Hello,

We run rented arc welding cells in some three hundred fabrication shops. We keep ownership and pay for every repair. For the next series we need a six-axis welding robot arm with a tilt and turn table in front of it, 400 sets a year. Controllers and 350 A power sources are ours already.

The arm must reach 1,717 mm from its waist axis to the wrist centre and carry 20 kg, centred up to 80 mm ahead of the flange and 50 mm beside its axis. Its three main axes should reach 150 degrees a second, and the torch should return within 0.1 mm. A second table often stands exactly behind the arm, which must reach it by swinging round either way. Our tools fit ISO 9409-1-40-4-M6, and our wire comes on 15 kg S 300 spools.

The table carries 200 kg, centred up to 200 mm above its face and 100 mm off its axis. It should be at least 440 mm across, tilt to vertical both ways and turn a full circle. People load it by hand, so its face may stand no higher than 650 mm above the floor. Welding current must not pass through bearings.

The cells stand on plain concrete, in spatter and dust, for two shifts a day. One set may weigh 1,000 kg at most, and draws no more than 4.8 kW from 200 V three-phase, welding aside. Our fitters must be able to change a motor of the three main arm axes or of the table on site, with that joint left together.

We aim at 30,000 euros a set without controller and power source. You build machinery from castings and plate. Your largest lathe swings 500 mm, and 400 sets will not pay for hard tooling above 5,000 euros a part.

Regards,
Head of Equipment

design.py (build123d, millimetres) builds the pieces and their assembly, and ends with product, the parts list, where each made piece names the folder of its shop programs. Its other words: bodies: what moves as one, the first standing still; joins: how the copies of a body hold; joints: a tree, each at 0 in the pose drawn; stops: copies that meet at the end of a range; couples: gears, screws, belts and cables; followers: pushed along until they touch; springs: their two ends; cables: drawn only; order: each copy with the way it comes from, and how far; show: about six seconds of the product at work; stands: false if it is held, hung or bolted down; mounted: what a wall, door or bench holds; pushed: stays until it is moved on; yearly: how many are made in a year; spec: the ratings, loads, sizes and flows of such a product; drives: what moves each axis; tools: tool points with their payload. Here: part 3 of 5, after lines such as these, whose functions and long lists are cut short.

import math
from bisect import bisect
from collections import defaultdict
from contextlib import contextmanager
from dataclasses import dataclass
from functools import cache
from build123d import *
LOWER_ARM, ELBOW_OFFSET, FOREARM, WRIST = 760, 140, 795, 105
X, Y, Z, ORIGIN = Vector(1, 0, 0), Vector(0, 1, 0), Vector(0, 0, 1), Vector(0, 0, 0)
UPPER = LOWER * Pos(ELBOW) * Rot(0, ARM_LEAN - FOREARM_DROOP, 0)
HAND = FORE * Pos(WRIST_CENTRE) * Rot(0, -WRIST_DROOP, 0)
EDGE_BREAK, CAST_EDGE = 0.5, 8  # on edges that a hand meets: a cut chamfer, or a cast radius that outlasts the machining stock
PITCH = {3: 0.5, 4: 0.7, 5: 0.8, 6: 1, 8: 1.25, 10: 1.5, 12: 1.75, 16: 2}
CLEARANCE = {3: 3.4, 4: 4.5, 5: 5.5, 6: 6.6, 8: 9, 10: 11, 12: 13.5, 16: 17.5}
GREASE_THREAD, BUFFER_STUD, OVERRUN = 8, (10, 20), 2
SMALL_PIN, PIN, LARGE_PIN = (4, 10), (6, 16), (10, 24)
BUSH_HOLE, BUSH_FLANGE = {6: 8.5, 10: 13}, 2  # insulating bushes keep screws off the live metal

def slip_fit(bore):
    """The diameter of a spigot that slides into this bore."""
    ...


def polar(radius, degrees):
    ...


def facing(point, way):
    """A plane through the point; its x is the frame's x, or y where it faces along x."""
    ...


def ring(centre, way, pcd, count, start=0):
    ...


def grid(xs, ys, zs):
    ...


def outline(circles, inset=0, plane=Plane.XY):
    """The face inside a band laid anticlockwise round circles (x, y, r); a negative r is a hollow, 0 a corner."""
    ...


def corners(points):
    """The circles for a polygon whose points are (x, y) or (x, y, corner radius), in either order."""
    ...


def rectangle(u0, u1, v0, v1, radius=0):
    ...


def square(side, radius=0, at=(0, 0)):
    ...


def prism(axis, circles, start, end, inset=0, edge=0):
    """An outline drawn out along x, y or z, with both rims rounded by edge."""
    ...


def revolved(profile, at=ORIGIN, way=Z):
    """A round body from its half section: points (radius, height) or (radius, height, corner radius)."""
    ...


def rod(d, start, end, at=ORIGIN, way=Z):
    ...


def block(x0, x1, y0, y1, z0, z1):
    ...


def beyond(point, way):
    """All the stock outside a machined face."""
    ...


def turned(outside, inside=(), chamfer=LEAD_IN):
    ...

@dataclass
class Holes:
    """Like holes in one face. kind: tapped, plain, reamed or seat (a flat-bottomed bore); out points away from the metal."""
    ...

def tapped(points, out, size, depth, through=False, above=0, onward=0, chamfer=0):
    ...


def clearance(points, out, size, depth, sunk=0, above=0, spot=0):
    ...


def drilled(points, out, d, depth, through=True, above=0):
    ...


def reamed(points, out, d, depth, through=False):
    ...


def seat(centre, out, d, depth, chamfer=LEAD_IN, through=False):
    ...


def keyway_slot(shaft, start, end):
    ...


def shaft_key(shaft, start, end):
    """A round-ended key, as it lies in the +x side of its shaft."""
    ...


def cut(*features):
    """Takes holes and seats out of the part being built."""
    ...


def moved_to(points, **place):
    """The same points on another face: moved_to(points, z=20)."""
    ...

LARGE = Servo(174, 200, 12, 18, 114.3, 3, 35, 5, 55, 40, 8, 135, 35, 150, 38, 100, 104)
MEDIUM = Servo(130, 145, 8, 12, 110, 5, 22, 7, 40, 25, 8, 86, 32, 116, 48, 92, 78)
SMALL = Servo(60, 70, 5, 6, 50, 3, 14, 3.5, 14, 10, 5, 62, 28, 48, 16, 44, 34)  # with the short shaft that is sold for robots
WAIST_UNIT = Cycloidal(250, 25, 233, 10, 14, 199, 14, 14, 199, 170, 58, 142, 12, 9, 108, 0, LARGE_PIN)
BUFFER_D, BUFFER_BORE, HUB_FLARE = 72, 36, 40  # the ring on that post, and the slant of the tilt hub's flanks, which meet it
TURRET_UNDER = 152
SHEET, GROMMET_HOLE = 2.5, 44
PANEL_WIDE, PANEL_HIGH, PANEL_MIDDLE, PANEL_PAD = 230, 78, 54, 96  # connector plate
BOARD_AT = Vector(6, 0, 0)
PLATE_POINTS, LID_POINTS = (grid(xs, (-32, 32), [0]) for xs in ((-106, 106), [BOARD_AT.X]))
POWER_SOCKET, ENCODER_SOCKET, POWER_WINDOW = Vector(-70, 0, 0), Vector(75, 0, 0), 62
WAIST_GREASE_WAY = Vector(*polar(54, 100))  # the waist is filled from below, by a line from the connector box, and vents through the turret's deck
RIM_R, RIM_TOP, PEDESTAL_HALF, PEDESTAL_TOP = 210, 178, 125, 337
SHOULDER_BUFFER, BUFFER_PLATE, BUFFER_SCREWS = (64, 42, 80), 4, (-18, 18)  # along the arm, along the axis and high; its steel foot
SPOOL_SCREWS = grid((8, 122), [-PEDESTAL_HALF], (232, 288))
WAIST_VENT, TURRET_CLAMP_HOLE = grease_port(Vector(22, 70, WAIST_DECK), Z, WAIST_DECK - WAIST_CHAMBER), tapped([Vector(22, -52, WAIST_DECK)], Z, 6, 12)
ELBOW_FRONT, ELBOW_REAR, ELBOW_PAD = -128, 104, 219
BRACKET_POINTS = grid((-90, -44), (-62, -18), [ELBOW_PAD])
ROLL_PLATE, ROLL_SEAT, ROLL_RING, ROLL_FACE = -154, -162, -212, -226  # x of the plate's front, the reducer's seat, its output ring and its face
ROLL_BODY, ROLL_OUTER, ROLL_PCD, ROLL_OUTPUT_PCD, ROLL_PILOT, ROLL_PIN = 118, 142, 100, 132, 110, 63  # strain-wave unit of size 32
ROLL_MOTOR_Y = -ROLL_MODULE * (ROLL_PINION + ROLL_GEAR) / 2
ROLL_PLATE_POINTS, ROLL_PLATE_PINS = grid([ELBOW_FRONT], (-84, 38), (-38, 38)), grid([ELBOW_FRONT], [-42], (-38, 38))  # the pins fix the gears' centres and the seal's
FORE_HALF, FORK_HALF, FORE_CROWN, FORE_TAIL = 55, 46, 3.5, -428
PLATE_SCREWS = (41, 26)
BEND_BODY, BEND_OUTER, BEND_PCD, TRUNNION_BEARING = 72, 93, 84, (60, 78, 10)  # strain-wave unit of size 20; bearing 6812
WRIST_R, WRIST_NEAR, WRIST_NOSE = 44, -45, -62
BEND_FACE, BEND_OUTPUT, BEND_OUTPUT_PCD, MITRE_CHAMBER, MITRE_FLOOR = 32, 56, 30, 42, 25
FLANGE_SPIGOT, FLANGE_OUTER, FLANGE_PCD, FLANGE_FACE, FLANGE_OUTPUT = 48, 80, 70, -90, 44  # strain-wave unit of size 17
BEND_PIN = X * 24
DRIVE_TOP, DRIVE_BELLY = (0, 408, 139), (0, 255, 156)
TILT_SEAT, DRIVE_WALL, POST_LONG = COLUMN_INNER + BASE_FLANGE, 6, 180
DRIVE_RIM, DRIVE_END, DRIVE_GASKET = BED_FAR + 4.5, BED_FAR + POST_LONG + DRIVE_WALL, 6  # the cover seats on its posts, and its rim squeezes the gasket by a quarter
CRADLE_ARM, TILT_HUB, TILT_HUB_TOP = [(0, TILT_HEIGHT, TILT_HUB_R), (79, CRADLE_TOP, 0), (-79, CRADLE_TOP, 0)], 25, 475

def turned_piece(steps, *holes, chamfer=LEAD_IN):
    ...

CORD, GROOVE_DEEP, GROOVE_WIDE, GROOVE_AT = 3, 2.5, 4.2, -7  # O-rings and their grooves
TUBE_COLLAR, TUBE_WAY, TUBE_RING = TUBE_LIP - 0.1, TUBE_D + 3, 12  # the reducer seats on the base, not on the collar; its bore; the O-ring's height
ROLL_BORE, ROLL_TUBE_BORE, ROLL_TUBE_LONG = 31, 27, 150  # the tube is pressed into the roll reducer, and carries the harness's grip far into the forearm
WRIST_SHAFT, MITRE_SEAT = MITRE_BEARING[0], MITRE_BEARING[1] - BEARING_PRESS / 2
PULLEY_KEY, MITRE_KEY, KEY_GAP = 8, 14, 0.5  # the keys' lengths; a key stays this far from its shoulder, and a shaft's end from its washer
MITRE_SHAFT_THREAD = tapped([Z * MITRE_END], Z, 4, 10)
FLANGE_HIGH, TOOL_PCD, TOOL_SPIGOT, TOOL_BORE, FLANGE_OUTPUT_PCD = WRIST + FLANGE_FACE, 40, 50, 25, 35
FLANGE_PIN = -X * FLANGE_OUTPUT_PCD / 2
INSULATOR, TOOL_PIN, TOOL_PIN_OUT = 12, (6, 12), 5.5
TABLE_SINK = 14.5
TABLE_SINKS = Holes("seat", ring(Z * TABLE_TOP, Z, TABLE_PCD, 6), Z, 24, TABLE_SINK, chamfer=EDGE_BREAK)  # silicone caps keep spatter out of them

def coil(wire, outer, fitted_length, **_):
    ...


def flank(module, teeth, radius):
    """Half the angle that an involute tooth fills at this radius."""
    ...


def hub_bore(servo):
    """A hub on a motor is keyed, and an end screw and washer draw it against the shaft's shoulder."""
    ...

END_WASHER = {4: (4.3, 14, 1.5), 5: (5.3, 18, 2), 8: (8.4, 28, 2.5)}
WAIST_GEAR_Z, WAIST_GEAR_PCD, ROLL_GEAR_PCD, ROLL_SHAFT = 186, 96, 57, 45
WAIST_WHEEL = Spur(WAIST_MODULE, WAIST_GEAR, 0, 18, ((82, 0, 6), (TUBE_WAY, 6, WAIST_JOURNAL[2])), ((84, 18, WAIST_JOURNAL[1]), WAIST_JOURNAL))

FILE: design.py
# Pulleys for an HTD 5M belt, 9 wide; the flanges of a pair lie on opposite sides of the belt.
BELT_PITCH, PULLEY_TEETH, PULLEY_LONG, PULLEY_FLANGE, PULLEY_AT, BELT_WIDE, BELT_BACK = 5, 24, 12, 1.3, 6.5, 9, 1.7
PULLEY_D, GROOVE_D, GROOVE_R = round(BELT_PITCH * PULLEY_TEETH / math.pi - 1.14, 2), 3, 17.85
PULLEY_RIM = [(42, 0, PULLEY_FLANGE), (PULLEY_D, PULLEY_FLANGE, PULLEY_LONG)]
PULLEY_BOSS, PULLEY_FLOOR = (z - PULLEY_AT for z in hub_bore(SMALL)[1:])
PULLEY_RECESS = PULLEY_LONG - PULLEY_KEY - 2 * KEY_GAP  # each pulley has a key, and an end screw and washer in a recess
MOTOR_PULLEY = [(26, PULLEY_BOSS, 0), *PULLEY_RIM], [(SMALL.shaft, PULLEY_BOSS, PULLEY_FLOOR), (END_WASHER[SMALL.end_screw][1] + 2, PULLEY_FLOOR, PULLEY_LONG)]
DRIVEN_PULLEY = PULLEY_RIM, [(END_WASHER[MITRE_SHAFT_THREAD.d][1] + 2, 0, PULLEY_RECESS), (WRIST_SHAFT, PULLEY_RECESS, PULLEY_LONG)]


def pulley(steps):
    with BuildPart() as wheel:
        add(turned(*steps, 0.3))
        with BuildSketch(Plane.XY.offset(PULLEY_FLANGE)):
            with PolarLocations(GROOVE_R + 2, PULLEY_TEETH):
                SlotCenterToCenter(4, GROOVE_D)
        extrude(amount=PULLEY_LONG, mode=Mode.SUBTRACT)
        add(keyway_slot(*min(steps[1])), mode=Mode.SUBTRACT)
    return wheel.part


def make_motor_pulley():
    return pulley(MOTOR_PULLEY)


def make_driven_pulley():
    return pulley(DRIVEN_PULLEY)


# ================================================================ motor plates and connector plate
WRIST_PLATE, ROLL_MOTOR_PLATE, ROLL_SEAL = 5, 6, (ROLL_SHAFT, 55, 4)
WRIST_PLATE_HOLES = tapped(ring(Z * WRIST_PLATE, Z, SMALL.pcd, 4, 45), Z, SMALL.screw, WRIST_PLATE, True)
WRIST_PLATE_SLOTS = grid((-PLATE_SCREWS[0], PLATE_SCREWS[0]), (-PLATE_SCREWS[1], PLATE_SCREWS[1]), [WRIST_PLATE])


def make_wrist_motor_plate():
    with BuildPart() as plate:
        with BuildSketch():
            RectangleRounded(100, 66, 4)
            Circle(SMALL.pilot / 2 + 0.25, mode=Mode.SUBTRACT)
            with Locations([(p.X, p.Y) for p in WRIST_PLATE_SLOTS]):  # the belt is tensioned in these
                SlotCenterToCenter(4, CLEARANCE[4], mode=Mode.SUBTRACT)
        extrude(amount=WRIST_PLATE)
        cut(WRIST_PLATE_HOLES)
    return plate.part


ROLL_MOTOR = Vector(ELBOW_FRONT + ROLL_MOTOR_PLATE, ROLL_MOTOR_Y, 0)
ROLL_PLATE_OUTLINE = rectangle(-92, 48, -46, 46, 9)
ROLL_PLATE_SCREWS = clearance(moved_to(ROLL_PLATE_POINTS, x=ROLL_MOTOR.X), X, 5, ROLL_MOTOR_PLATE)
ROLL_PLATE_SEATS = [seat(ROLL_MOTOR, X, SMALL.pilot, ROLL_MOTOR_PLATE, 0.4, True), seat(X * ROLL_MOTOR.X, X, ROLL_SEAL[1], ROLL_MOTOR_PLATE, 0.4, True)]
ROLL_PLATE_HOLES = tapped(ring(ROLL_MOTOR, X, SMALL.pcd, 4, 45), X, SMALL.screw, ROLL_MOTOR_PLATE, True)
ROLL_PLATE_DOWELS = reamed(moved_to(ROLL_PLATE_PINS, x=ROLL_MOTOR.X), X, PIN[0], ROLL_MOTOR_PLATE, True)


def make_roll_motor_plate():
    with BuildPart() as plate:
        add(prism("x", ROLL_PLATE_OUTLINE, ELBOW_FRONT, ROLL_MOTOR.X))
        cut(ROLL_PLATE_SCREWS, *ROLL_PLATE_SEATS, ROLL_PLATE_HOLES, ROLL_PLATE_DOWELS)
    return plate.part


@dataclass
class Socket:
    """A box socket to MIL-DTL-5015."""
    at: Vector
    side: float
    pitch: float
    screw: int
    flange_hole: float
    hole: float
    shell: float

    @property
    def points(self):
        return grid((-self.pitch / 2, self.pitch / 2), (-self.pitch / 2, self.pitch / 2), [SOCKET_FLANGE])


PANEL, SOCKET_FLANGE, SOCKET_REAR = 4, 4, 14
SOCKETS = [Socket(POWER_SOCKET, 63.5, 49.2, 4, 4.4, 53, 57.2), Socket(ENCODER_SOCKET, 50.8, 39.7, 3, 3.7, 42, 44.4)]  # shells 36 and 28: neither takes the other's plug
BOARD, BOARD_THICK, BOARD_POST = (72, 42), 1.6, 8
BATTERY_LID, BATTERY_WINDOW = 84, (BOARD[0] + 2, BOARD[1] + 2)  # the board comes out on its lid, still plugged in, while the plate and its cables stay
BOARD_HOLES = grid((-31, 31), (-16, 16), [BOARD_THICK])
BOARD_PLUG, BOARD_CELL = Vector(-19, 0, BOARD_THICK), Vector(11.4, -1, BOARD_THICK)  # the lead to the encoder socket; the middle of the cell holder
CELL_HOLDER_HOLES = [BOARD_CELL + X * x for x in (-8.48, 8.48)]
PANEL_SCREW_HOLES, PANEL_LID_HOLES = (clearance(moved_to(points, z=PANEL), Z, 5, PANEL) for points in (PLATE_POINTS, LID_POINTS))
BATTERY_LID_SCREWS = clearance(moved_to(LID_POINTS, z=PANEL + SHEET), Z, 5, SHEET)
PANEL_SOCKET_HOLES = [tapped([socket.at + p for p in moved_to(socket.points, z=PANEL)], Z, socket.screw, PANEL, True) for socket in SOCKETS]
LID_POST_HOLES = drilled([BOARD_AT + p for p in moved_to(BOARD_HOLES, z=PANEL + SHEET)], Z, 4.2, SHEET)
EARTH_STUD_HOLE = drilled([Vector(-39, -17, PANEL)], Z, 5, PANEL)  # the coat is masked round it and under the plate's screws


def make_connector_plate():
    with BuildPart() as plate:
        with BuildSketch():
            RectangleRounded(PANEL_WIDE, PANEL_HIGH, 5)
            for socket in SOCKETS:
                with Locations(socket.at):
                    Circle(socket.hole / 2, mode=Mode.SUBTRACT)
            with Locations(BOARD_AT):
                RectangleRounded(*BATTERY_WINDOW, 2, mode=Mode.SUBTRACT)
        extrude(amount=PANEL)
        cut(PANEL_SCREW_HOLES, PANEL_LID_HOLES, *PANEL_SOCKET_HOLES, EARTH_STUD_HOLE)
    return plate.part


def make_battery_lid():
    with BuildPart() as lid:
        with BuildSketch(Plane(BOARD_AT + Z * PANEL)):
            RectangleRounded(BATTERY_LID, PANEL_HIGH, 5)
        extrude(amount=SHEET)
        cut(BATTERY_LID_SCREWS, LID_POST_HOLES)
    return lid.part


def make_battery_board():
    with BuildPart() as board:
        with BuildSketch():
            Rectangle(*BOARD)
        extrude(amount=BOARD_THICK)
        cut(drilled(BOARD_HOLES + CELL_HOLDER_HOLES, Z, 3.2, BOARD_THICK))
    return board.part


# ================================================================ torch holder
TORCH_PLACE, TORCH_D, CLAMP_HALF, CLAMP_TAIL, TORCH_ARM = Pos(-278, 0, 79) * Rot(0, 30, 0), 32, 14, 10, 15
TORCH = HAND * TORCH_PLACE  # z runs up the torch's body
CLAMP_OUTLINE = [(0, 0, 25), (34, -CLAMP_TAIL - 9, -9), (96, 4 - CLAMP_TAIL, 4), (96, CLAMP_TAIL - 4, 4), (34, CLAMP_TAIL + 9, -9), (0, 0, 25),
                 (-30, 17, -7), (-39, 7, 3), (-39, -7, 3), (-30, -17, -7)]
CLAMP_SLIT, CLAMP_BORE = 3, seat(Z * CLAMP_HALF, Z, TORCH_D, 2 * CLAMP_HALF, through=True)

CLAMP_TAIL_HOLES = tapped(grid((66, 90), [-CLAMP_TAIL], [0]), -Y, 6, 2 * CLAMP_TAIL, True)
CLAMP_SCREW = [clearance([Vector(-34, CLAMP_TAIL, 0)], Y, 6, CLAMP_TAIL), tapped([Vector(-34, -CLAMP_TAIL, 0)], -Y, 6, CLAMP_TAIL, True)]
KNUCKLE = [(TORCH_PLACE * Pos(p)).position for p in CLAMP_TAIL_HOLES.points]
SENSOR_POINTS, SENSOR_DOWELS = grid((-167, -181), [-CLAMP_TAIL], [0]), grid((-158, -190), [-CLAMP_TAIL], [0])  # pins fix the tool point at each joint of the holder
CLAMP_DOWELS = reamed(grid((52, 78), [-CLAMP_TAIL], [0]), -Y, SMALL_PIN[0], SMALL_PIN[1] / 2 + 0.5)
CLAMP_KEY = reamed([Vector(20, 0, CLAMP_HALF)], Z, SMALL_PIN[0], SMALL_PIN[1] / 2)
TORCH_ARM_DOWELS = reamed([(TORCH_PLACE * Pos(p)).position for p in CLAMP_DOWELS.points] + SENSOR_DOWELS, Y, SMALL_PIN[0], SMALL_PIN[1] / 2)
TORCH_ARM_SCREWS = clearance(moved_to(KNUCKLE + SENSOR_POINTS, y=-CLAMP_TAIL - TORCH_ARM), -Y, 6, TORCH_ARM)


def make_torch_clamp():
    with BuildPart() as clamp:
        add(prism("z", CLAMP_OUTLINE, -CLAMP_HALF, CLAMP_HALF))
        add(block(-45, 0, -CLAMP_SLIT / 2, CLAMP_SLIT / 2, -CLAMP_HALF, CLAMP_HALF), mode=Mode.SUBTRACT)
        cut(CLAMP_BORE, CLAMP_TAIL_HOLES, CLAMP_DOWELS, CLAMP_KEY, *CLAMP_SCREW)
    return clamp.part


def make_torch_arm():
    far, near = KNUCKLE
    with BuildPart() as arm:
        add(prism("y", [(far.X, far.Z, 23), (SENSOR_POINTS[1].X, 0, 12), (SENSOR_DOWELS[0].X - 2, 0, 10), (near.X, near.Z, 24)], -CLAMP_TAIL - TORCH_ARM, -CLAMP_TAIL))
        cut(TORCH_ARM_SCREWS, TORCH_ARM_DOWELS)
    return arm.part


# ================================================================ feeder bracket, on the elbow housing
BRACKET, BRACKET_BEND, BRACKET_Y, WIRE_Y, WIRE_HIGH = 8, 8, (-85, 5), -46, 88
BRACKET_KNEES, BRACKET_LEGS, BRACKET_RISE, BRACKET_FALL = (-128, -22), (290, 235), 11, 21
FEED_PLACE = Pos(BRACKET_KNEES[0], 0, ELBOW_PAD) * Rot(0, BRACKET_RISE, 0) * Pos(0, 0, BRACKET)
TAIL_PLACE = Pos(BRACKET_KNEES[1], 0, ELBOW_PAD) * Rot(0, BRACKET_FALL, 0) * Pos(0, 0, BRACKET)
FEED, TAIL = UPPER * FEED_PLACE, UPPER * TAIL_PLACE  # on the top of the front and the rear leg
FEEDER_POINTS, HOSE_CLAMP_POINTS = grid((-200, -76), (-73, -7), [0]), grid([220], (-76, -4), [0])
on = lambda place, points: [(place * Pos(p)).position for p in points]
BRACKET_SCREWS = clearance(moved_to(BRACKET_POINTS, z=ELBOW_PAD + BRACKET), Z, 8, BRACKET)
BRACKET_HOLES = [tapped(on(place, points), place.z_axis.direction, 6, BRACKET, True) for place, points in ((FEED_PLACE, FEEDER_POINTS), (TAIL_PLACE, HOSE_CLAMP_POINTS))]
BRACKET_EDGE = 1  # flat bar with rolled round edges
BRACKET_ENDS = on(FEED_PLACE, [Vector(-BRACKET_LEGS[0], sum(BRACKET_Y) / 2, -BRACKET / 2)]) + on(TAIL_PLACE, [Vector(BRACKET_LEGS[1], sum(BRACKET_Y) / 2, -BRACKET / 2)])
BRACKET_CORNERS = [Vector(knee + BRACKET / 2 * math.tan(math.radians(angle / 2)), sum(BRACKET_Y) / 2, ELBOW_PAD + BRACKET / 2) for knee, angle in zip(BRACKET_KNEES, (BRACKET_RISE, BRACKET_FALL))]


def make_feeder_bracket():
    with BuildPart() as bracket:
        with BuildLine() as middle:
            FilletPolyline(BRACKET_ENDS[0], *BRACKET_CORNERS, BRACKET_ENDS[1], radius=BRACKET_BEND + BRACKET / 2)
        with BuildSketch(Plane(BRACKET_ENDS[0], Y, BRACKET_CORNERS[0] - BRACKET_ENDS[0])):
            RectangleRounded(BRACKET_Y[1] - BRACKET_Y[0], BRACKET, BRACKET_EDGE)
        sweep(path=middle.wire())
        for end, place, way in zip(BRACKET_ENDS, (FEED_PLACE, TAIL_PLACE), (-1, 1)):
            for up in (place.z_axis.direction, -place.z_axis.direction):
                add(beyond(end + up * (BRACKET / 2 - EDGE_BREAK), place.x_axis.direction * way + up), mode=Mode.SUBTRACT)
        cut(BRACKET_SCREWS, *BRACKET_HOLES)
    return bracket.part


CONDUIT_SHEET, CONDUIT_FOOT, CONDUIT_BACK, CONDUIT_TOP, CONDUIT_Y = 4, -32, -110, 338, (-76, -4)
CONDUIT_UNDER = ELBOW_PAD + BRACKET
CONDUIT_INLET = Vector(CONDUIT_BACK + CONDUIT_SHEET, WIRE_Y, 316)
CONDUIT_SCREWS = clearance(moved_to(BRACKET_POINTS, z=CONDUIT_UNDER + CONDUIT_SHEET), Z, 8, CONDUIT_SHEET)
CONDUIT_HOLE = drilled([CONDUIT_INLET], X, 12.5, CONDUIT_SHEET)


def make_conduit_bracket():
    t = CONDUIT_SHEET
    with BuildPart() as bracket:
        add(prism("y", corners([(CONDUIT_BACK, CONDUIT_TOP), (CONDUIT_BACK, CONDUIT_UNDER, 2 * t), (CONDUIT_FOOT, CONDUIT_UNDER), (CONDUIT_FOOT, CONDUIT_UNDER + t),
                                (CONDUIT_BACK + t, CONDUIT_UNDER + t, t), (CONDUIT_BACK + t, CONDUIT_TOP)]), *CONDUIT_Y))
        cut(CONDUIT_SCREWS, CONDUIT_HOLE)
    return bracket.part


FEEDER_PAD, FEEDER_FOOT, FEEDER_OUTLINE = 15, 8, rectangle(-212, -64, -82, 2, 6)
FEEDER_PAD_HOLES = clearance(moved_to(FEEDER_POINTS, z=FEEDER_PAD), Z, 6, FEEDER_PAD)


def make_feeder_insulator():
    with BuildPart() as pad:
        add(prism("z", FEEDER_OUTLINE, 0, FEEDER_PAD))
        cut(FEEDER_PAD_HOLES)
    return pad.part


# ================================================================ spool holder, on the turret
SPOOL_CENTRE, SPOOL_BLOCK, SPOOL_PLATE = Vector(20, 0, 478), 65, 8
SPOOL_BACK = -PEDESTAL_HALF - SPOOL_BLOCK
SPOOL_PLACE = facing(SPOOL_CENTRE + Y * (SPOOL_BACK - SPOOL_PLATE), -Y).location  # z = 0 on the bracket's face
SPOOL_BLOCK_OUTLINE = rectangle(-28, 142, 212, 314, 4)
SPOOL_BLOCK_HOLES = clearance(moved_to(SPOOL_SCREWS, y=SPOOL_BACK), -Y, 10, SPOOL_BLOCK)
SPOOL_BRACKET_SCREWS = drilled(moved_to(SPOOL_SCREWS, y=SPOOL_BACK - SPOOL_PLATE), -Y, BUSH_HOLE[10], SPOOL_PLATE)
SPINDLE_PCD, SPINDLE_D, SPINDLE_SHOULDER, SPINDLE_COLLAR, SPINDLE_END, LID_AT = 48, 25, 42, 52, 134, 185
SPINDLE_SCREWS = clearance(ring(SPOOL_CENTRE + Y * SPOOL_BACK, Y, SPINDLE_PCD, 3), Y, 8, SPOOL_PLATE)
SPINDLE_THREAD = (12, PITCH[12], LID_AT, SPINDLE_END + 5)  # diameter, pitch, from, to. The nut starts on it before it meets the spring, and sets the reel's drag
SPINDLE = [(68, 0, SPINDLE_SHOULDER), (36, SPINDLE_SHOULDER, SPINDLE_COLLAR), (SPINDLE_D - 0.3, SPINDLE_COLLAR, SPINDLE_END), (SPINDLE_THREAD[0], SPINDLE_END, LID_AT)], []
SHELL_POINTS = ring(Z * SPINDLE_SHOULDER, Z, 54, 3, 60)
SPINDLE_HOLES = [tapped(ring(ORIGIN, -Z, SPINDLE_PCD, 3), -Z, 8, 14), tapped(SHELL_POINTS, Z, 5, 9), tapped([Z * LID_AT], Z, 6, 12)]
REEL_AT, REEL_WIDE, REEL_D = SPINDLE_COLLAR + 6, 100, 300
REEL_BORE, REEL_HOLE, REEL_PIN, DRIVE_PIN = 50.5, 10, 44.5, (8, 24)  # spool S 300 to EN ISO 544, with its least bore and its least drive hole
HUB_FLOOR, HUB_THREAD = 118, (50, 3, 176, 148)  # the brake stays shut in the hub, and a hand nut holds the reel
SPOOL_HUB = ([(106, SPINDLE_COLLAR, REEL_AT), (HUB_THREAD[0], REEL_AT, HUB_THREAD[2])], [(SPINDLE_D, SPINDLE_COLLAR, HUB_FLOOR), (38, HUB_FLOOR, HUB_THREAD[2])])
DRIVE_PIN_GRIP = 0.1  # acetal needs this much to hold the steel pin when it is warm
HUB_DRIVE_PIN = reamed([Vector(REEL_PIN, 0, REEL_AT)], Z, DRIVE_PIN[0] - DRIVE_PIN_GRIP, REEL_AT - SPINDLE_COLLAR, True)
SPOOL_SPRING = dict(wire=3, outer=34, active_coils=3, free_length=38, fitted_length=25)
SHELL_DRAFT, SHELL_CORNER, SHELL_WALL, SHELL_R, SHELL_DEEP, LID_WALL, LID_R, LID_DEEP = 3, 7, 2.3, 158, 62, 2.6, 160.3, 86  # inside sizes, at the bottom
SHELL_SCREWS = clearance(moved_to(SHELL_POINTS, z=0), Z, 5, SHELL_WALL)
SHELL_CENTRE, LID_SCREW = drilled([ORIGIN], Z, 37, SHELL_WALL), clearance([ORIGIN], Z, 6, LID_WALL)
# The wire leaves on a tangent, midway between the full and the empty reel and between its flanges, through an outlet on a tab of the bracket
OUTLET_ASIDE, OUTLET_AT, OUTLET_NOTCH = 120, REEL_AT + REEL_WIDE / 2, 40
TAB_TOP, TAB_BEND, TAB_SPAN, TAB_RELIEF, TAB_END = 328, 10, (116, 164), 10, 24
OUTLET = Vector(SPOOL_CENTRE.X + OUTLET_ASIDE, SPOOL_BACK - SPOOL_PLATE - OUTLET_AT, TAB_TOP)
OUTLET_HOLE, TAB_ROOT = drilled([OUTLET], Z, 16.5, SPOOL_PLATE), TAB_TOP - SPOOL_PLATE - TAB_BEND
SHELL_NOTCH, LID_NOTCH = OUTLET_AT - OUTLET_NOTCH / 2 - SPINDLE_SHOULDER - SHELL_WALL, LID_AT - OUTLET_AT - OUTLET_NOTCH / 2  # how far each notch stays from its pan's bottom


def make_spool_block():
    with BuildPart() as spacer:
        add(prism("y", SPOOL_BLOCK_OUTLINE, SPOOL_BACK, -PEDESTAL_HALF))
        cut(SPOOL_BLOCK_HOLES)
    return spacer.part


def spool_bracket_flat():
    """The bracket up to the root of its tab."""
    left, right = TAB_SPAN
    foot = corners([(-28, 212, 8), (right, 212, 8), (right, TAB_ROOT), (left, TAB_ROOT), (left, TAB_ROOT - 8, 4), (left - TAB_RELIEF, TAB_ROOT - 8, 4), (left - TAB_RELIEF, TAB_TOP, 20), (-28, TAB_TOP)])
    head = [(SPOOL_CENTRE.X + side * 20, SPOOL_CENTRE.Z + SPINDLE[0][0][0] / 2 - 26, 26) for side in (1, -1)]  # it ends level with the spindle's foot
    return outline(foot, plane=Plane.XZ) + outline([(-20, 300, 8), (left - TAB_RELIEF - 20, TAB_TOP - 20, 20), *head], plane=Plane.XZ)


def make_spool_bracket():
    face, end, under = SPOOL_BACK - SPOOL_PLATE, OUTLET.Y - TAB_END, TAB_TOP - SPOOL_PLATE
    with BuildPart() as bracket:
        extrude(spool_bracket_flat().translate(Y * SPOOL_BACK), amount=SPOOL_PLATE, dir=-Y)
        add(prism("x", corners([(SPOOL_BACK, TAB_ROOT - 1), (SPOOL_BACK, TAB_TOP, TAB_BEND + SPOOL_PLATE), (end, TAB_TOP), (end, under), (face, under, TAB_BEND), (face, TAB_ROOT - 1)]), *TAB_SPAN))
        cut(SPOOL_BRACKET_SCREWS, SPINDLE_SCREWS, OUTLET_HOLE)
    return bracket.part


def make_spool_spindle():
    return turned_piece(SPINDLE, *SPINDLE_HOLES)


def make_spool_hub():
    return turned_piece(SPOOL_HUB, HUB_DRIVE_PIN)


def make_spool_spring():
    return coil(**SPOOL_SPRING)


def pan(radius, deep, wall=0):
    """A formed pan's body; its bottom's inside is on z = 0 and it opens upward."""
    flare = math.tan(math.radians(SHELL_DRAFT))
    return revolved([(0, -wall), (radius + wall - wall * flare, -wall, SHELL_CORNER + wall), (radius + wall + deep * flare, deep), (0, deep)])


def outlet_notch(side, floor):
    return block(OUTLET_ASIDE - OUTLET_NOTCH / 2, OUTLET_ASIDE + OUTLET_NOTCH / 2, 0, side * REEL_D, floor, LID_DEEP)


def make_spool_shell():
    with BuildPart() as shell:
        add(pan(SHELL_R, SHELL_DEEP, SHELL_WALL))
        add([pan(SHELL_R, SHELL_DEEP), outlet_notch(-1, SHELL_NOTCH)], mode=Mode.SUBTRACT)
        cut(SHELL_SCREWS, SHELL_CENTRE)
    return shell.part


def make_spool_lid():
    with BuildPart() as lid:
        add(pan(LID_R, LID_DEEP, LID_WALL))
        add([pan(LID_R, LID_DEEP), outlet_notch(1, LID_NOTCH)], mode=Mode.SUBTRACT)
        cut(LID_SCREW)
    return lid.part


# ================================================================ bought: standard parts
def fused(*solids, less=(), holes=()):
    with BuildPart() as part:
        add(solids)
        if less:
            add(less, mode=Mode.SUBTRACT)
        cut(*holes)
    return part.part


def hexagon(across, start, end):
    return prism("z", corners([polar(across / math.sqrt(3), 60 * k) for k in range(6)]), start, end)


HEAD = {3: 5.5, 4: 7, 5: 8.5, 6: 10, 8: 13, 10: 16, 12: 18, 16: 24}
KEY = {3: 2.5, 4: 3, 5: 4, 6: 5, 8: 6, 10: 8, 12: 10, 16: 14}
BUTTON = {3: (5.7, 1.65, 2), 4: (7.6, 2.2, 2.5), 5: (9.5, 2.75, 3), 6: (10.5, 3.3, 4), 8: (14, 4.4, 5), 10: (17.5, 5.5, 6)}
WASHER = {4: (4.3, 9, 0.8), 5: (5.3, 10, 1), 6: (6.4, 12, 1.6), 8: (8.4, 16, 1.6), 10: (10.5, 20, 2), 16: (17, 30, 3)}
DISC_SPRING = {6: (6.2, 12.5, 0.7), 10: (10.2, 20, 1.25)}  # its screw is tightened until it lies flat; it keeps that preload as the phenolic under it creeps


def shank(d, length):
    tip = min(0.12 * d, 0.6)
    return [(d / 2, 0), (d / 2, tip - length), (d / 2 - tip, -length), (0, -length)]


def cap_screw(d, length):
    r = HEAD[d] / 2
    return fused(revolved([(0, d), (r - d / 10, d), (r, 0.9 * d), (r, 0), *shank(d, length)]), less=[hexagon(KEY[d], 0.45 * d, d)])


def button_screw(d, length):
    across, high, key = BUTTON[d]
    return fused(revolved([(0, high), (0.22 * across, high), (0.45 * across, 0.4 * high), (across / 2, 0.15 * high), (across / 2, 0), *shank(d, length)]), less=[hexagon(key, 0.4 * high, high)])


def set_screw(d, length):
    return fused(revolved([(0, 0), *shank(d, length)]), less=[hexagon(d / 2, -d / 2, 0)])


def washer(bore, outside, thick):
    return turned([(outside, 0, thick)], [(bore, 0, thick)], 0)


def dowel(d, length):
    return turned([(d, 0, length)], chamfer=0.6 if 4 < d < 20 else d / 10)


def diamond_pin(d, length):
    """Its shank is ground to p6, and its free half bears only along y."""
    rhombus = prism("z", corners([(0.4 * d, 0), (0, 0.7 * d), (-0.4 * d, 0), (0, -0.7 * d)]), length / 2, length)
    return fused(dowel(d + 0.02, length), less=[fused(rod(2 * d, length / 2, length), less=[rhombus & rod(d - 0.02, 0, length)])])


HAND_NUT = 16


def hex_nut(d, across, high):
    return fused(hexagon(across, 0, high), less=[rod(d, 0, high)])


def lock_nut():
    return fused(hexagon(18, 0, 10.8), rod(16.9, 10.8, 14.4), less=[rod(12, 0, 14.4)])


def hand_nut():
    lobes = [rod(16, 4, HAND_NUT, Vector(*polar(44, angle))) for angle in range(0, 360, 45)]
    return fused(turned([(80, 0, HAND_NUT)], [(HUB_THREAD[0], 0, HAND_NUT)], 1), less=lobes)


def thumb_screw():
    return revolved([(0, 5), (12, 5, 1), (12, 0), *shank(6, 12)])


def hex_post(length):
    """A spacer of 13 across flats, with an M8 stud under z = 0 and an M8 hole in its top."""
    return fused(hexagon(13, 0, length), rod(8, -12, 0), holes=[post_thread(length)])


def post_thread(length):
    return tapped([Z * length], Z, 8, 14)


def male(d, start, end, pitch=None):
    return {"male": True, "d": d, "pitch": pitch or PITCH[d], "from": start, "to": end}


def bearing_ring(size, outer):
    """The row of balls is drawn as a band on the inner ring, which runs in the outer ring's track"""
    bore, outside, wide = size
    land, track = (bore + share * (outside - bore) for share in (0.32, 0.7))
    race = lambda gap: [(land + gap, 0, wide / 4 - gap / 4), (track + gap / 4, wide / 4 - gap / 4, 3 * wide / 4 + gap / 4), (land + gap, 3 * wide / 4 + gap / 4, wide)]
    return turned([(outside, 0, wide)], race(0.2), 0) if outer else turned(race(0), [(bore, 0, wide)], 0)


def lip_seal(shaft, outside, wide):
    r, big = shaft / 2, outside / 2
    return revolved([(big, 0), (big, wide), (big - 1.2, wide), (big - 1.2, 1.2), (r + 2, 1.2), (r + 1.6, wide - 0.6), (r - 0.2, wide - 1.2), (r + 0.8, 0)])


def o_ring_bore(unit):
    return round(unit.spigot - 2 * GROOVE_DEEP, 1)


def o_ring(bore):
    return Solid.make_torus((bore + CORD) / 2, CORD / 2)


def buffer():
    return turned([(BUFFER_D, 0, TILT_HUB)], [(BUFFER_BORE - 0.6, 0, TILT_HUB)], 0.8)


def stud_buffer(d, long):
    return fused(revolved([(0, long), (d / 2, long, 3), (d / 2, 0), *shank(*BUFFER_STUD)]))


BLOCK_BUFFER_SCREWS = clearance(grid(BUFFER_SCREWS, [0], [SHOULDER_BUFFER[2]]), Z, 6, SHOULDER_BUFFER[2], sunk=SHOULDER_BUFFER[2] - BUFFER_PLATE)


def block_buffer():
    long, wide, high = SHOULDER_BUFFER
    return fused(prism("z", rectangle(-long / 2, long / 2, -wide / 2, wide / 2, 4), 0, high), holes=[BLOCK_BUFFER_SCREWS])


SLEEVE, GROMMET_COLLAR, TIE_AT = 28, 34, 4.5  # the sleeve round the arm's harness fills the grommets


def grommet(wall, lip=()):
    """A cable tie draws its collar onto the harness."""
    outside = [*lip, (GROMMET_HOLE + 0.6, -wall, 0), (GROMMET_HOLE + 6, 0, 3), (GROMMET_COLLAR, 3, 11)]
    return turned(outside, [(SLEEVE, outside[0][1], 11)], 0.5)


def cable_tie():
    band = GROMMET_COLLAR / 2
    return fused(washer(GROMMET_COLLAR - 0.2, GROMMET_COLLAR + 2.4, 4.8), block(band + 0.5, band + 6, -4, 4, -0.8, 5.6))


def insulating_bush(screw):
    return turned([(BUSH_HOLE[screw] - 0.3, -7, 0), (WASHER[screw][1] + 1, 0, BUSH_FLANGE)], [(screw + 0.2, -7, BUSH_FLANGE)], 0)


EARTH_LUG = (5, 5, 1)  # screw, barrel, palm


def lug_mouth(screw, barrel, _):
    return Vector(screw + barrel / 2 + 2, 0, 2.2 * barrel)


def cable_lug(screw, barrel, palm):
    """Its barrel stands at a right angle to its palm."""
    mouth = lug_mouth(screw, barrel, palm)
    return fused(prism("z", [(0, 0, screw), (mouth.X, 0, barrel / 2 + 0.2)], 0, palm), rod(barrel, 0, mouth.Z, X * mouth.X), less=[rod(screw + 0.4, 0, palm)])


WELDING_CABLE, RETURN_LEAD, CLIP_TAB, SPLICE, HARNESS, WRIST_HARNESS = 16, 8, 1.6, (20, 44), 30, 15
CLAMP_HIGH = 5  # of the harness clamp's band over its foot


def clip_eye(d):
    return Vector(0, d / 2 + 10, d / 2 + 2.2)


def cable_clip(d):
    eye = clip_eye(d)
    return fused(block(-7.5, 7.5, -7.5, eye.Y, 0, CLIP_TAB), rod(d + 4, -7.5, 7.5, eye, X), less=[rod(d, -7.5, 7.5, eye, X), rod(CLEARANCE[6], 0, CLIP_TAB)])


def harness_clamp():
    """Its band stands over the cable tube, and its foot on the turret's deck."""
    reach = math.hypot(*tuple(TURRET_CLAMP_HOLE.points[0])[:2])
    foot = prism("y", corners([(-8, 0), (14, 0), (14, CLAMP_HIGH), (reach, CLAMP_HIGH), (reach, CLAMP_HIGH + 2), (12, CLAMP_HIGH + 2), (12, 2), (-8, 2)]), -7.5, 7.5)
    return fused(foot, rod(HARNESS + 4, CLAMP_HIGH, CLAMP_HIGH + 12, X * reach), less=[rod(HARNESS, 0, 20, X * reach), rod(CLEARANCE[6], 0, 2)])


def table_cap():
    d, high = TABLE_SINKS.d + 0.4, TABLE_SINK - 0.5
    return turned([(d, 0, high)], [(WASHER[10][1] + 1.4, 0, high - 3), (0, high - 3, high)], 0.4)


def drive_gasket():
    with BuildPart() as strip:
        add(prism("y", [DRIVE_TOP, DRIVE_BELLY], DRIVE_RIM - DRIVE_GASKET, DRIVE_RIM))
        add(prism("y", [DRIVE_TOP, DRIVE_BELLY], DRIVE_RIM - DRIVE_GASKET, DRIVE_RIM, inset=DRIVE_WALL), mode=Mode.SUBTRACT)
    return strip.part


def blanking_plug(d, head, deep, high):
    return turned([(d + 0.4, -deep, 0), (head, 0, high)], chamfer=0.3 * high)


def grease_nipple():
    return fused(rod(8, -6, 0), hexagon(9, 0, 4), turned([(4.5, 4, 7), (6.5, 7, 11)], chamfer=1))


def vent_plug():
    return set_screw(GREASE_THREAD, 8)


GREASE_LINE, FITTING_HIGH, BULKHEAD_TAIL = 6, 16, -26


def grease_fitting():
    return fused(rod(GREASE_THREAD, -6, 0), hexagon(12, 0, 6), rod(11, 6, FITTING_HIGH), less=[rod(4, -6, FITTING_HIGH)])


def grease_bulkhead():
    return fused(rod(GREASE_LINE, BULKHEAD_TAIL, 0), rod(10, -12, 0), hexagon(13, 0, 5), turned([(4.5, 5, 8), (6.5, 8, 12)], chamfer=1))


def panel_socket(s):
    holes = Holes("plain", s.points, Z, s.flange_hole, SOCKET_FLANGE, True)
    return fused(prism("z", square(s.side, 5), 0, SOCKET_FLANGE), rod(s.hole - 0.6, -SOCKET_REAR, 0), rod(s.shell, SOCKET_FLANGE, 24),
                 less=[rod(s.shell - 5.4, 10, 24), block(0, s.shell / 2 - 1.7, -1.5, 1.5, 10, 24)], holes=[holes])


def toothed_belt(centres):
    """Along x from the driven pulley; its teeth are drawn on the two runs."""
    inner, pulleys = PULLEY_D / 2, [(0, 0, PULLEY_D / 2), (centres, 0, PULLEY_D / 2)]
    with BuildPart() as belt:
        with BuildSketch():
            add(outline(pulleys, -BELT_BACK))
            add(outline(pulleys), mode=Mode.SUBTRACT)
            with Locations([(x, side * (inner - 0.5)) for x in range(15, centres - 10, BELT_PITCH) for side in (1, -1)]):
                Rectangle(2.6, 3)
        extrude(amount=BELT_WIDE)
    return belt.part


MITRE_MODULE, MITRE_TEETH, MITRE_MOUNT, MITRE_FACE = 1.5, 20, 28, 6.5
MITRE_SET_SCREWS = [tapped([way * 12.5 + Z * 4.5], way, 4, 8.5, True) for way in (X, Y)]  # on the key and beside it


def mitre_gear():
    """Its back is on z = 0 and its cone's apex at the mounting distance."""
    cone, slant = MITRE_MODULE * MITRE_TEETH / math.sqrt(2), math.sqrt(0.5)
    virtual = 2 * cone / MITRE_MODULE
    heel = lambda rise, share=1: ((cone + rise) * slant * share, MITRE_MOUNT - (cone - rise) * slant * share)
    rises, toe = [MITRE_MODULE * k for k in (-1.25, -0.4, 0.3, 1)], 1 - MITRE_FACE / cone

    def section(below):
        spots = [(k, side, rise) for k in range(MITRE_TEETH) for side in (-1, 1) for rise in rises[::-side]]
        return Wire.make_polygon([Vector(*polar(below * (cone + rise) / (cone - rise), math.degrees(math.tau * k / MITRE_TEETH + side * flank(MITRE_MODULE, virtual, cone + rise) / slant * 0.94)),
                                         MITRE_MOUNT - below) for k, side, rise in spots])

    with BuildPart() as gear:
        add(Solid.make_loft([section(19), section(8)], ruled=True))
        add(revolved([(0, 10), (heel(-3.4)[0], 10), heel(-3.4), heel(2), heel(2, toe), heel(-2.6, toe), (0, heel(-2.6, toe)[1])]), mode=Mode.INTERSECT)
        add(rod(25, 0, 10))
        add([rod(WRIST_SHAFT, 0, MITRE_MOUNT), keyway_slot(WRIST_SHAFT, 0, MITRE_MOUNT)], mode=Mode.SUBTRACT)
        cut(*MITRE_SET_SCREWS)
    return gear.part


# ================================================================ bought: servo motors, in their four parts
def motor_screws(m):
    return clearance(ring(-Z * m.flange, -Z, m.pcd, 4, 45), -Z, m.screw, m.flange)


def motor_stator(m):
    corner, neck, notch = m.side / 2, m.shaft + 6, m.pcd / 2 / math.sqrt(2) - HEAD[m.screw] / 2 - 2.5
    with BuildPart() as stator:
        add(prism("z", square(m.side, 2), -m.stator, 0))
        add(rod(m.pcd + 2.4 * m.screw, -m.stator, 0), mode=Mode.INTERSECT)
        add([block(x * notch, x * (corner + 1), y * notch, y * (corner + 1), -m.stator, -m.flange) for x in (1, -1) for y in (1, -1)], mode=Mode.SUBTRACT)
        add(rod(slip_fit(m.pilot), 0, m.pilot_high))
        add([rod(neck + 0.1, -m.flange - 6, m.pilot_high), rod(m.rotor_d + 1, -m.stator + 5, -m.flange - 5), rod(m.shaft * 0.6 + 0.1, -m.stator, -m.stator + 6)], mode=Mode.SUBTRACT)
        cut(motor_screws(m))
    return stator.part


def motor_end_thread(m):
    return tapped([Z * m.shaft_long], Z, m.end_screw, 2 * m.end_screw + 2)


def motor_rotor(m):
    tail, disc = -m.stator - m.brake - m.cap / 2, -m.stator - m.brake / 2
    steps = [(m.shaft * 0.6, tail, disc - 2), (m.brake_d * 0.6, disc - 2, disc + 2), (m.shaft * 0.6, disc + 2, -m.stator + 5.2), (m.rotor_d, -m.stator + 5.2, -m.flange - 5.2)]
    steps += [(m.shaft + 6, -m.flange - 5.2, m.shoulder), (m.shaft - 0.02, m.shoulder, m.shaft_long)]
    middle = (m.shoulder + m.shaft_long) / 2
    with BuildPart() as rotor:
        add(turned(steps, chamfer=0.5))
        add(shaft_key(m.shaft, middle - m.key_long / 2, middle + m.key_long / 2))  # motors and reducers come with their keys
        cut(motor_end_thread(m))
    return rotor.part


def motor_plugs(m):
    """Centre and size of the keyed power plug and of the encoder plug."""
    z = -m.stator - m.brake / 2
    if m is LARGE:
        return [(Vector(0, 88, z), Vector(36, 36, 30)), (Vector(80, -36, z), Vector(36, 24, 24))]
    reach, wide = (79, 22) if m is MEDIUM else (32, 12)
    return [(Vector(reach - 14, side * (wide / 2 + 1), z), Vector(28, wide, m.brake - 8)) for side in (1, -1)]


def motor_brake(m):
    front, back, disc = -m.stator, -m.stator - m.brake, -m.stator - m.brake / 2
    plugs = [Solid.make_box(*size, Plane(centre - size / 2)) for centre, size in motor_plugs(m)]
    return fused(turned([(m.brake_d, back, front)], chamfer=m.brake / 12), *plugs, less=[rod(m.shaft * 0.6 + 1, back, front), rod(m.brake_d * 0.6 + 2, disc - 2.3, disc + 2.3)])


def motor_encoder(m):
    front = -m.stator - m.brake
    cap = revolved([(0, front - m.cap), (m.cap_d / 2 - 1, front - m.cap, m.cap / 7), (m.cap_d / 2, front), (0, front)])
    return fused(cap, less=[rod(m.shaft * 0.6 + 1, front - m.cap / 2 - 1, front)])


# ================================================================ bought: reducers, each as case, output and input
def reducer_screws(u):
    return clearance(ring(Z * u.flange, Z, u.pcd, u.screws, 180 / u.screws), Z, u.screw, u.flange)


def reducer_threads(u):
    return tapped(ring(Z * u.face, Z, u.output_pcd, u.output_screws, u.output_start), Z, u.output_screw, 2 * u.output_screw + 2)


def cycloidal_case(u):
    spigot, nose = slip_fit(u.spigot), u.face - 7
    outside = [(u.spigot - 16, -u.rear, -u.spigot_long)] * (u.rear > u.spigot_long) + [
        (spigot, -u.spigot_long, GROOVE_AT - GROOVE_WIDE / 2), (o_ring_bore(u), GROOVE_AT - GROOVE_WIDE / 2, GROOVE_AT + GROOVE_WIDE / 2),
        (spigot, GROOVE_AT + GROOVE_WIDE / 2, 0), (u.outer, 0, u.flange), (u.nose, u.flange, nose)]
    inside = [(u.output + 0.1, -u.rear, 2), (u.output + 10.1, 2, nose - 6), (u.output + 0.1, nose - 6, nose)]
    return fused(turned(outside, inside, 0.4), holes=[reducer_screws(u)])


def pin_seat(face, spot, pin, spare=0):
    """The hole in a reducer's output for its diamond pin; spare is the room under a pin that comes with the link."""
    return Holes("seat", [Z * face + spot], Z, pin[0], pin[1] / 2 + spare)


def cycloidal_output(u):
    """Grease goes in at its face and through the gears to the motor's side."""
    body, nose = slip_fit(u.output), u.face - 7
    inside = [(90.2, 1 - u.rear, -8), (98.2, -8, 0), (TUBE_WAY, 0, u.face)] if u is WAIST_UNIT else [(u.sleeve + 3, 1 - u.rear, u.face)]
    ways = [rod(6, -u.rear, u.face, Vector(WAIST_GREASE_WAY.X, -WAIST_GREASE_WAY.Y))] if u is WAIST_UNIT else []
    return fused(turned([(body, 1 - u.rear, 2.1), (u.output + 10, 2.1, nose - 6.1), (body, nose - 6.1, u.face)], inside, 0.4), less=ways,
                 holes=[reducer_threads(u), pin_seat(u.face, u.pin_spot, u.pin)])


SEAL_WASHER = (8.7, 14, 1)  # under the input gear's screw, to keep grease from the motor


def input_gear_end(m, motor_face, screw_long):
    return motor_face + m.shaft_long + screw_long - 15 - SEAL_WASHER[2]


def cycloidal_input(u, m, motor_face, screw_long):
    start, bottom, end = motor_face + m.pilot_high + 2.5, motor_face + m.shaft_long, input_gear_end(m, motor_face, screw_long)
    sleeve = turned([(u.sleeve, start, bottom + 8), (0.7 * u.sleeve, bottom + 8, end)], [(m.shaft, start, bottom), (CLEARANCE[m.end_screw], bottom, end)])
    return fused(sleeve, less=[keyway_slot(m.shaft, start, bottom)])


WAIST_SLEEVE = TURRET_UNDER - WAIST_GEAR_Z
WAIST_SLEEVE_THREADS = tapped(ring(Z * WAIST_SLEEVE, -Z, WAIST_GEAR_PCD, 6), -Z, 6, 11)


def waist_input():
    steps = [(slip_fit(WAIST_WHEEL.bore), WAIST_SLEEVE - 5, WAIST_SLEEVE), (WAIST_UNIT.sleeve, WAIST_SLEEVE, -15), (90, -15, -7.8), (98, -7.8, -0.2)]
    return fused(turned(steps, [(TUBE_WAY, WAIST_SLEEVE - 5, -0.2)]), holes=[WAIST_SLEEVE_THREADS])


ROLL_RING_Z, ROLL_FACE_Z, ROLL_GEAR_Z, ROLL_TAIL = ROLL_SEAT - ROLL_RING, ROLL_SEAT - ROLL_FACE, ROLL_SEAT - ELBOW_FRONT + 19, ROLL_SEAT - ELBOW_FRONT - 12
ROLL_CASE_THREADS = tapped(ring(ORIGIN, -Z, ROLL_PCD, 8, 22.5), -Z, 6, 13)
ROLL_OUTPUT_SCREWS = clearance(ring(Z * ROLL_RING_Z, -Z, ROLL_OUTPUT_PCD, 12, 15), -Z, 5, ROLL_FACE_Z - ROLL_RING_Z)
ROLL_INPUT_THREADS = tapped(ring(Z * ROLL_GEAR_Z, -Z, ROLL_GEAR_PCD, 4), -Z, 4, 9)


def roll_case():
    return fused(turned([(slip_fit(ROLL_BODY), 0, ROLL_RING_Z - 0.5)], [(ROLL_SHAFT + 0.1, 0, 6), (84.1, 6, 28), (104.1, 28, 43), (84.1, 43, ROLL_RING_Z - 0.5)]), holes=[ROLL_CASE_THREADS])


def roll_output():
    outside = [(84, 7, 28.1), (104, 28.1, 42.9), (84, 42.9, ROLL_RING_Z), (ROLL_OUTER, ROLL_RING_Z, ROLL_FACE_Z), (slip_fit(ROLL_PILOT), ROLL_FACE_Z, ROLL_FACE_Z + 3)]
    guard = turned([(ROLL_BORE + 2, ROLL_TAIL, 42)], [(ROLL_BORE, ROLL_TAIL, 42)], 0)
    return fused(turned(outside, [(78, 7, 24), (ROLL_SHAFT + 0.1, 24, 41), (ROLL_BORE, 41, ROLL_FACE_Z + 3)]), guard, holes=[ROLL_OUTPUT_SCREWS, pin_seat(ROLL_FACE_Z, X * ROLL_PIN, PIN)])


def roll_input():
    shaft = ROLL_SHAFT - 0.02
    steps = [(shaft, ROLL_TAIL, ROLL_GEAR_Z), (66, ROLL_GEAR_Z, -0.5), (shaft, -0.5, 9), (77.6, 9, 22), (shaft, 22, 40)]
    return fused(turned(steps, [(34, ROLL_TAIL, 40)]), holes=[ROLL_INPUT_THREADS])


BEND_FLANGE, BEND_FACE_Z = 5, FORE_HALF - BEND_FACE
BEND_CASE_SCREWS = clearance(ring(-Z * BEND_FLANGE, -Z, BEND_PCD, 6), -Z, 4, BEND_FLANGE)
BEND_OUTPUT_THREADS = tapped(ring(Z * BEND_FACE_Z, Z, BEND_OUTPUT_PCD, 8, 22.5), Z, 6, BEND_FACE_Z - 11, True)
BEND_INPUT_END = -PULLEY_AT - KEY_GAP - PULLEY_KEY
BEND_INPUT_THREAD = tapped([Z * BEND_INPUT_END], -Z, MITRE_SHAFT_THREAD.d, MITRE_SHAFT_THREAD.depth)


def bend_case():
    inside = [(14.1, -BEND_FLANGE, 1), (BEND_OUTPUT + 0.1, 1, 10), (66.1, 10, 16), (BEND_OUTPUT + 0.1, 16, 19)]
    return fused(turned([(BEND_OUTER, -BEND_FLANGE, 0), (slip_fit(BEND_BODY), 0, 19)], inside, 0.4), holes=[BEND_CASE_SCREWS])


def bend_output():
    body = slip_fit(BEND_OUTPUT)
    return fused(turned([(body, 2, 10.1), (66, 10.1, 15.9), (body, 15.9, BEND_FACE_Z)], chamfer=0.4), less=[rod(50, 2, 11)],
                 holes=[BEND_OUTPUT_THREADS, pin_seat(BEND_FACE_Z, BEND_PIN, SMALL_PIN, 0.5)])


def bend_input():
    shaft = turned([(WRIST_SHAFT - 0.02, BEND_INPUT_END, -PULLEY_AT), (14, -PULLEY_AT, 1.2), (49.6, 1.2, 10.8)], chamfer=0.4)
    return fused(shaft, shaft_key(WRIST_SHAFT, BEND_INPUT_END + KEY_GAP / 2, -PULLEY_AT - KEY_GAP / 2), holes=[BEND_INPUT_THREAD])


FLANGE_RIM, FLANGE_FACE_Z, FLANGE_SHOULDER = 8, WRIST_NOSE - FLANGE_FACE, WRIST_NOSE + MITRE_MOUNT
FLANGE_CASE_SCREWS = clearance(ring(Z * FLANGE_RIM, Z, FLANGE_PCD, 6, 30), Z, 4, FLANGE_RIM)
FLANGE_OUTPUT_THREADS = tapped(ring(Z * FLANGE_FACE_Z, Z, FLANGE_OUTPUT_PCD, 8, 22.5), Z, 4, 9)


def flange_case():
    inside = [(14.1, -18, -4), (FLANGE_OUTPUT + 0.1, -4, 13), (54.1, 13, 21), (FLANGE_OUTPUT + 0.1, 21, 25)]
    return fused(turned([(slip_fit(FLANGE_SPIGOT), -18, 0), (FLANGE_OUTER, 0, FLANGE_RIM), (61, FLANGE_RIM, 25)], inside), holes=[FLANGE_CASE_SCREWS])

def flange_output():
    body = slip_fit(FLANGE_OUTPUT)
    return fused(turned([(body, -3, 13.1), (54, 13.1, 20.9), (body, 20.9, FLANGE_FACE_Z)], chamfer=0.4), less=[rod(40, -3, 7)], holes=[FLANGE_OUTPUT_THREADS, pin_seat(FLANGE_FACE_Z, FLANGE_PIN, SMALL_PIN, 0.5)])


def flange_input():
    shaft = turned([(WRIST_SHAFT - 0.02, FLANGE_SHOULDER - 17, FLANGE_SHOULDER), (14, FLANGE_SHOULDER, -3.8), (39.6, -3.8, 6.8)], chamfer=0.4)
    return fused(shaft, shaft_key(WRIST_SHAFT, FLANGE_SHOULDER - KEY_GAP - MITRE_KEY, FLANGE_SHOULDER - KEY_GAP))


# ================================================================ bought: welding equipment
SENSOR_BACK, SENSOR_LONG, SENSOR_FOOT = -WRIST - INSULATOR, 31, 7.5
SENSOR_SINKS = Holes("seat", ring(X * (SENSOR_BACK - SENSOR_LONG), -X, TOOL_PCD, 4, 45), -X, 15, SENSOR_LONG - SENSOR_FOOT)
SENSOR_SCREWS = drilled(moved_to(SENSOR_SINKS.points, x=SENSOR_BACK - SENSOR_FOOT), -X, BUSH_HOLE[6], SENSOR_FOOT)
SENSOR_THREADS = tapped(SENSOR_POINTS, -Y, 6, 13)
SENSOR_PIN = reamed(ring(X * SENSOR_BACK, X, TOOL_PCD, 1, 180), X, TOOL_PIN[0] + 0.1, TOOL_PIN_OUT + 0.5)  # the spigot centres it, the pin only clocks it


def collision_sensor():
    body = revolved([(0, -5), (TOOL_BORE / 2 - 0.02, -5), (TOOL_BORE / 2 - 0.02, 0), (30, 0, 1), (30, SENSOR_LONG, 2), (12.4, SENSOR_LONG), (12.4, 78, 2), (0, 78)], X * SENSOR_BACK, -X)
    return fused(body, less=[block(SENSOR_BACK - SENSOR_LONG - 1, -200, -20, -CLAMP_TAIL, -20, 20)],
                 holes=[SENSOR_SINKS, SENSOR_SCREWS, SENSOR_THREADS, SENSOR_PIN, Holes("seat", SENSOR_DOWELS, -Y, SMALL_PIN[0], CLAMP_DOWELS.depth)])


NECK_AT, NECK_BEND, NECK_LONG, SUPPORT_END = -34, 22, 72, 160
NECK_THREAD = tapped([Z * NECK_AT], -Z, 16, 14)
NECK_PLACE = Pos(0, 0, NECK_AT - 22) * Rot(0, -NECK_BEND, 0) * Rot(180, 0, 0)  # at the neck's knee; z runs toward the tip


def torch_body():
    """A notch in its collar sits on the clamp's pin."""
    keyway_cut = block(CLAMP_KEY.points[0].X - 2.5, 30, -2.02, 2.02, CLAMP_HALF, CLAMP_HALF + 6)
    return fused(turned([(TORCH_D, NECK_AT, CLAMP_HALF), (46, CLAMP_HALF, 62)], chamfer=0.6), less=[keyway_cut], holes=[NECK_THREAD])


def torch_support():
    return revolved([(0, 62), (23, 62, 3), (23, 80), (20, SUPPORT_END, 2), (0, SUPPORT_END)])


def torch_neck():
    knee, end = NECK_PLACE.position, (NECK_PLACE * Pos(0, 0, NECK_LONG)).position
    with BuildPart() as neck:
        with BuildLine() as path:
            FilletPolyline((0, 0, NECK_AT + 12), knee, end, radius=60)
        with BuildSketch(Plane.XY.offset(NECK_AT + 12)):
            Circle(8)
        sweep(path=path.line)
        add(rod(24, NECK_AT - 9, NECK_AT))
    return neck.part


def gas_nozzle():
    start, end = NECK_LONG, NECK_LONG + 62
    return fused(revolved([(0, start), (11, start, 1), (11, end - 20, 30), (8.5, end), (7, end), (9, end - 22), (9, start + 24), (3, start + 24), (3, end - 2), (0, end - 2)]))


WIRE_LINE, EURO_FACE, PLUG_END, SLEEVE_END = Vector(0, WIRE_Y, WIRE_HIGH), -268, -356, -496
FEEDER_FACE, FEEDER_HUB, FEED_ROLL, FEED_PINION = WIRE_Y + 10, Vector(-148, 0, 100), 30, 24
# The gear motor's pinion turns the two lower rolls and these the upper ones, which ride on the pressure arm. The teeth are not drawn
FEED_ROLLS = [Vector(x, FEEDER_FACE, WIRE_HIGH + side * (FEED_ROLL / 2 + 0.25)) for side in (-1, 1) for x in (-112, -156)]
FEED_DRIVE = Vector(-134, FEEDER_FACE, FEED_ROLLS[0].Z - 16)
PRESSURE_ARM = rectangle(-172, -96, 94, 136, 5)
KNOB_THREAD = tapped([Vector(-160, FEEDER_FACE + 8, 146)], Z, 8, 10, True)
FEEDER_SCREWS = drilled(moved_to(FEEDER_POINTS, z=FEEDER_PAD + FEEDER_FOOT), Z, BUSH_HOLE[6], FEEDER_FOOT)


def roll_bearings(points):
    return Holes("seat", points, -Y, 8.05, 10.2)


def wire_feeder():
    frame = prism("y", corners([(-188, 20), (-86, 20), (-74, 60, 20), (-74, 146, 32), (-188, 146, 22)]), FEEDER_FACE, FEEDER_FACE + 16)
    guides = [prism("y", rectangle(-190, -176, 40, 136, 4), WIRE_Y - 14, FEEDER_FACE), prism("y", rectangle(-90, -76, 52, 124, 4), WIRE_Y - 14, FEEDER_FACE), rod(11, -76, -28, WIRE_LINE, X)]
    gear_motor = revolved([(0, FEEDER_FACE + 16), (33, FEEDER_FACE + 16), (33, 20), (58, 20, 4), (63, 34, 2), (63, 44, 2), (56, 58, 8), (22, 60), (22, 74, 4), (0, 74)], FEEDER_HUB, Y)
    return fused(prism("z", FEEDER_OUTLINE, FEEDER_PAD, FEEDER_PAD + FEEDER_FOOT), frame, *guides, gear_motor,
                 less=[prism("y", PRESSURE_ARM, FEEDER_FACE, FEEDER_FACE + 13, inset=-0.5), rod(2, -190, -28, WIRE_LINE, X)],
                 holes=[FEEDER_SCREWS, KNOB_THREAD, roll_bearings([*FEED_ROLLS[:2], FEED_DRIVE])])


def pressure_arm():
    bridge = prism("y", [(-168, 129, 7), (-100, 129, 7), (-134, 139, 14)], WIRE_Y - 12, FEEDER_FACE - 0.3)
    return fused(prism("y", PRESSURE_ARM, FEEDER_FACE, FEEDER_FACE + 13), bridge, block(-160, -108, FEEDER_FACE - 1, FEEDER_FACE, 124, 134), holes=[roll_bearings(FEED_ROLLS[2:])])


def feed_roll():
    """With its shaft and its retaining screw; the grooves of a pair pinch 1.2 mm wire by a tenth."""
    r = FEED_ROLL / 2
    return revolved([(0, -10), (4, -10), (4, 0.2), (r, 0.2), (r, 9.5), (r - 0.3, 10), (r, 10.5), (r, 15), (8, 15), (8, 17), (5, 17), (5, 23, 1), (0, 23)])


def feed_pinion():
    return turned([(8, -10, 0.2), (FEED_PINION, 0.2, 7), (8, 7, 10)], chamfer=0.5)


def pressure_knob():
    """A spring inside it bears on the pressure arm."""
    return revolved([(0, -10), (4, -10), (4, 0), (6, 0), (6, 22), (14, 22, 2), (14, 66), (17, 70), (17, 86, 3), (0, 86)])


def euro_socket():
    return revolved([(0, -190), (19, -190, 2), (19, -226, 2), (13, -226), (13, -244), (21, -244, 1), (21, EURO_FACE + 12), (16.5, EURO_FACE + 12), (16.5, EURO_FACE), (0, EURO_FACE)], WIRE_LINE, X)


def gas_valve():
    return fused(prism("y", rectangle(-252, -212, FEEDER_PAD, 42, 3), -66, -34), rod(20, 42, 60, Vector(-234, -50, 0)))


def torch_plug():
    return revolved([(0, EURO_FACE), (16.5, EURO_FACE), (16.5, EURO_FACE + 11), (25, EURO_FACE + 11, 3), (25, -290), (23, -292), (24, PLUG_END), (0, PLUG_END)], WIRE_LINE, X)


def plug_sleeve():
    return revolved([(0, PLUG_END), (24, PLUG_END), (24, -420, 20), (20, -440, 20), (20.5, SLEEVE_END, 2), (0, SLEEVE_END)], WIRE_LINE, X)


def conduit_fitting():
    return fused(rod(12, -13, 0), hexagon(19, 0, 8), turned([(22, 8, 50), (15, 50, 84), (21, 84, 112)], chamfer=2))


HOSE_CLAMP_HIGH, HOSE_WAYS = 34, [Vector(220, y, 16) for y in (-63, -50, -34, -17)]
HOSE_CLAMP_SCREWS = clearance(moved_to(HOSE_CLAMP_POINTS, z=HOSE_CLAMP_HIGH), Z, 6, HOSE_CLAMP_HIGH)
HOSES = (9, 9, WELDING_CABLE, 9)  # air that blows out the nozzle, shielding gas, welding current, feeder control


def hose_clamp():
    return fused(prism("z", rectangle(208, 232, -84, 4, 5), 0, HOSE_CLAMP_HIGH), less=[rod(d, -14, 14, way, X) for d, way in zip(HOSES, HOSE_WAYS)], holes=[HOSE_CLAMP_SCREWS])


def wire_reel():
    r, end = REEL_D / 2, REEL_AT + REEL_WIDE
    reel = revolved([(REEL_BORE / 2, REEL_AT), (r, REEL_AT), (r, REEL_AT + 5), (r - 12, REEL_AT + 5), (r - 12, end - 5), (r, end - 5), (r, end), (REEL_BORE / 2, end)])
    return fused(reel, less=[rod(REEL_HOLE, REEL_AT, REEL_AT + 25, X * REEL_PIN)])
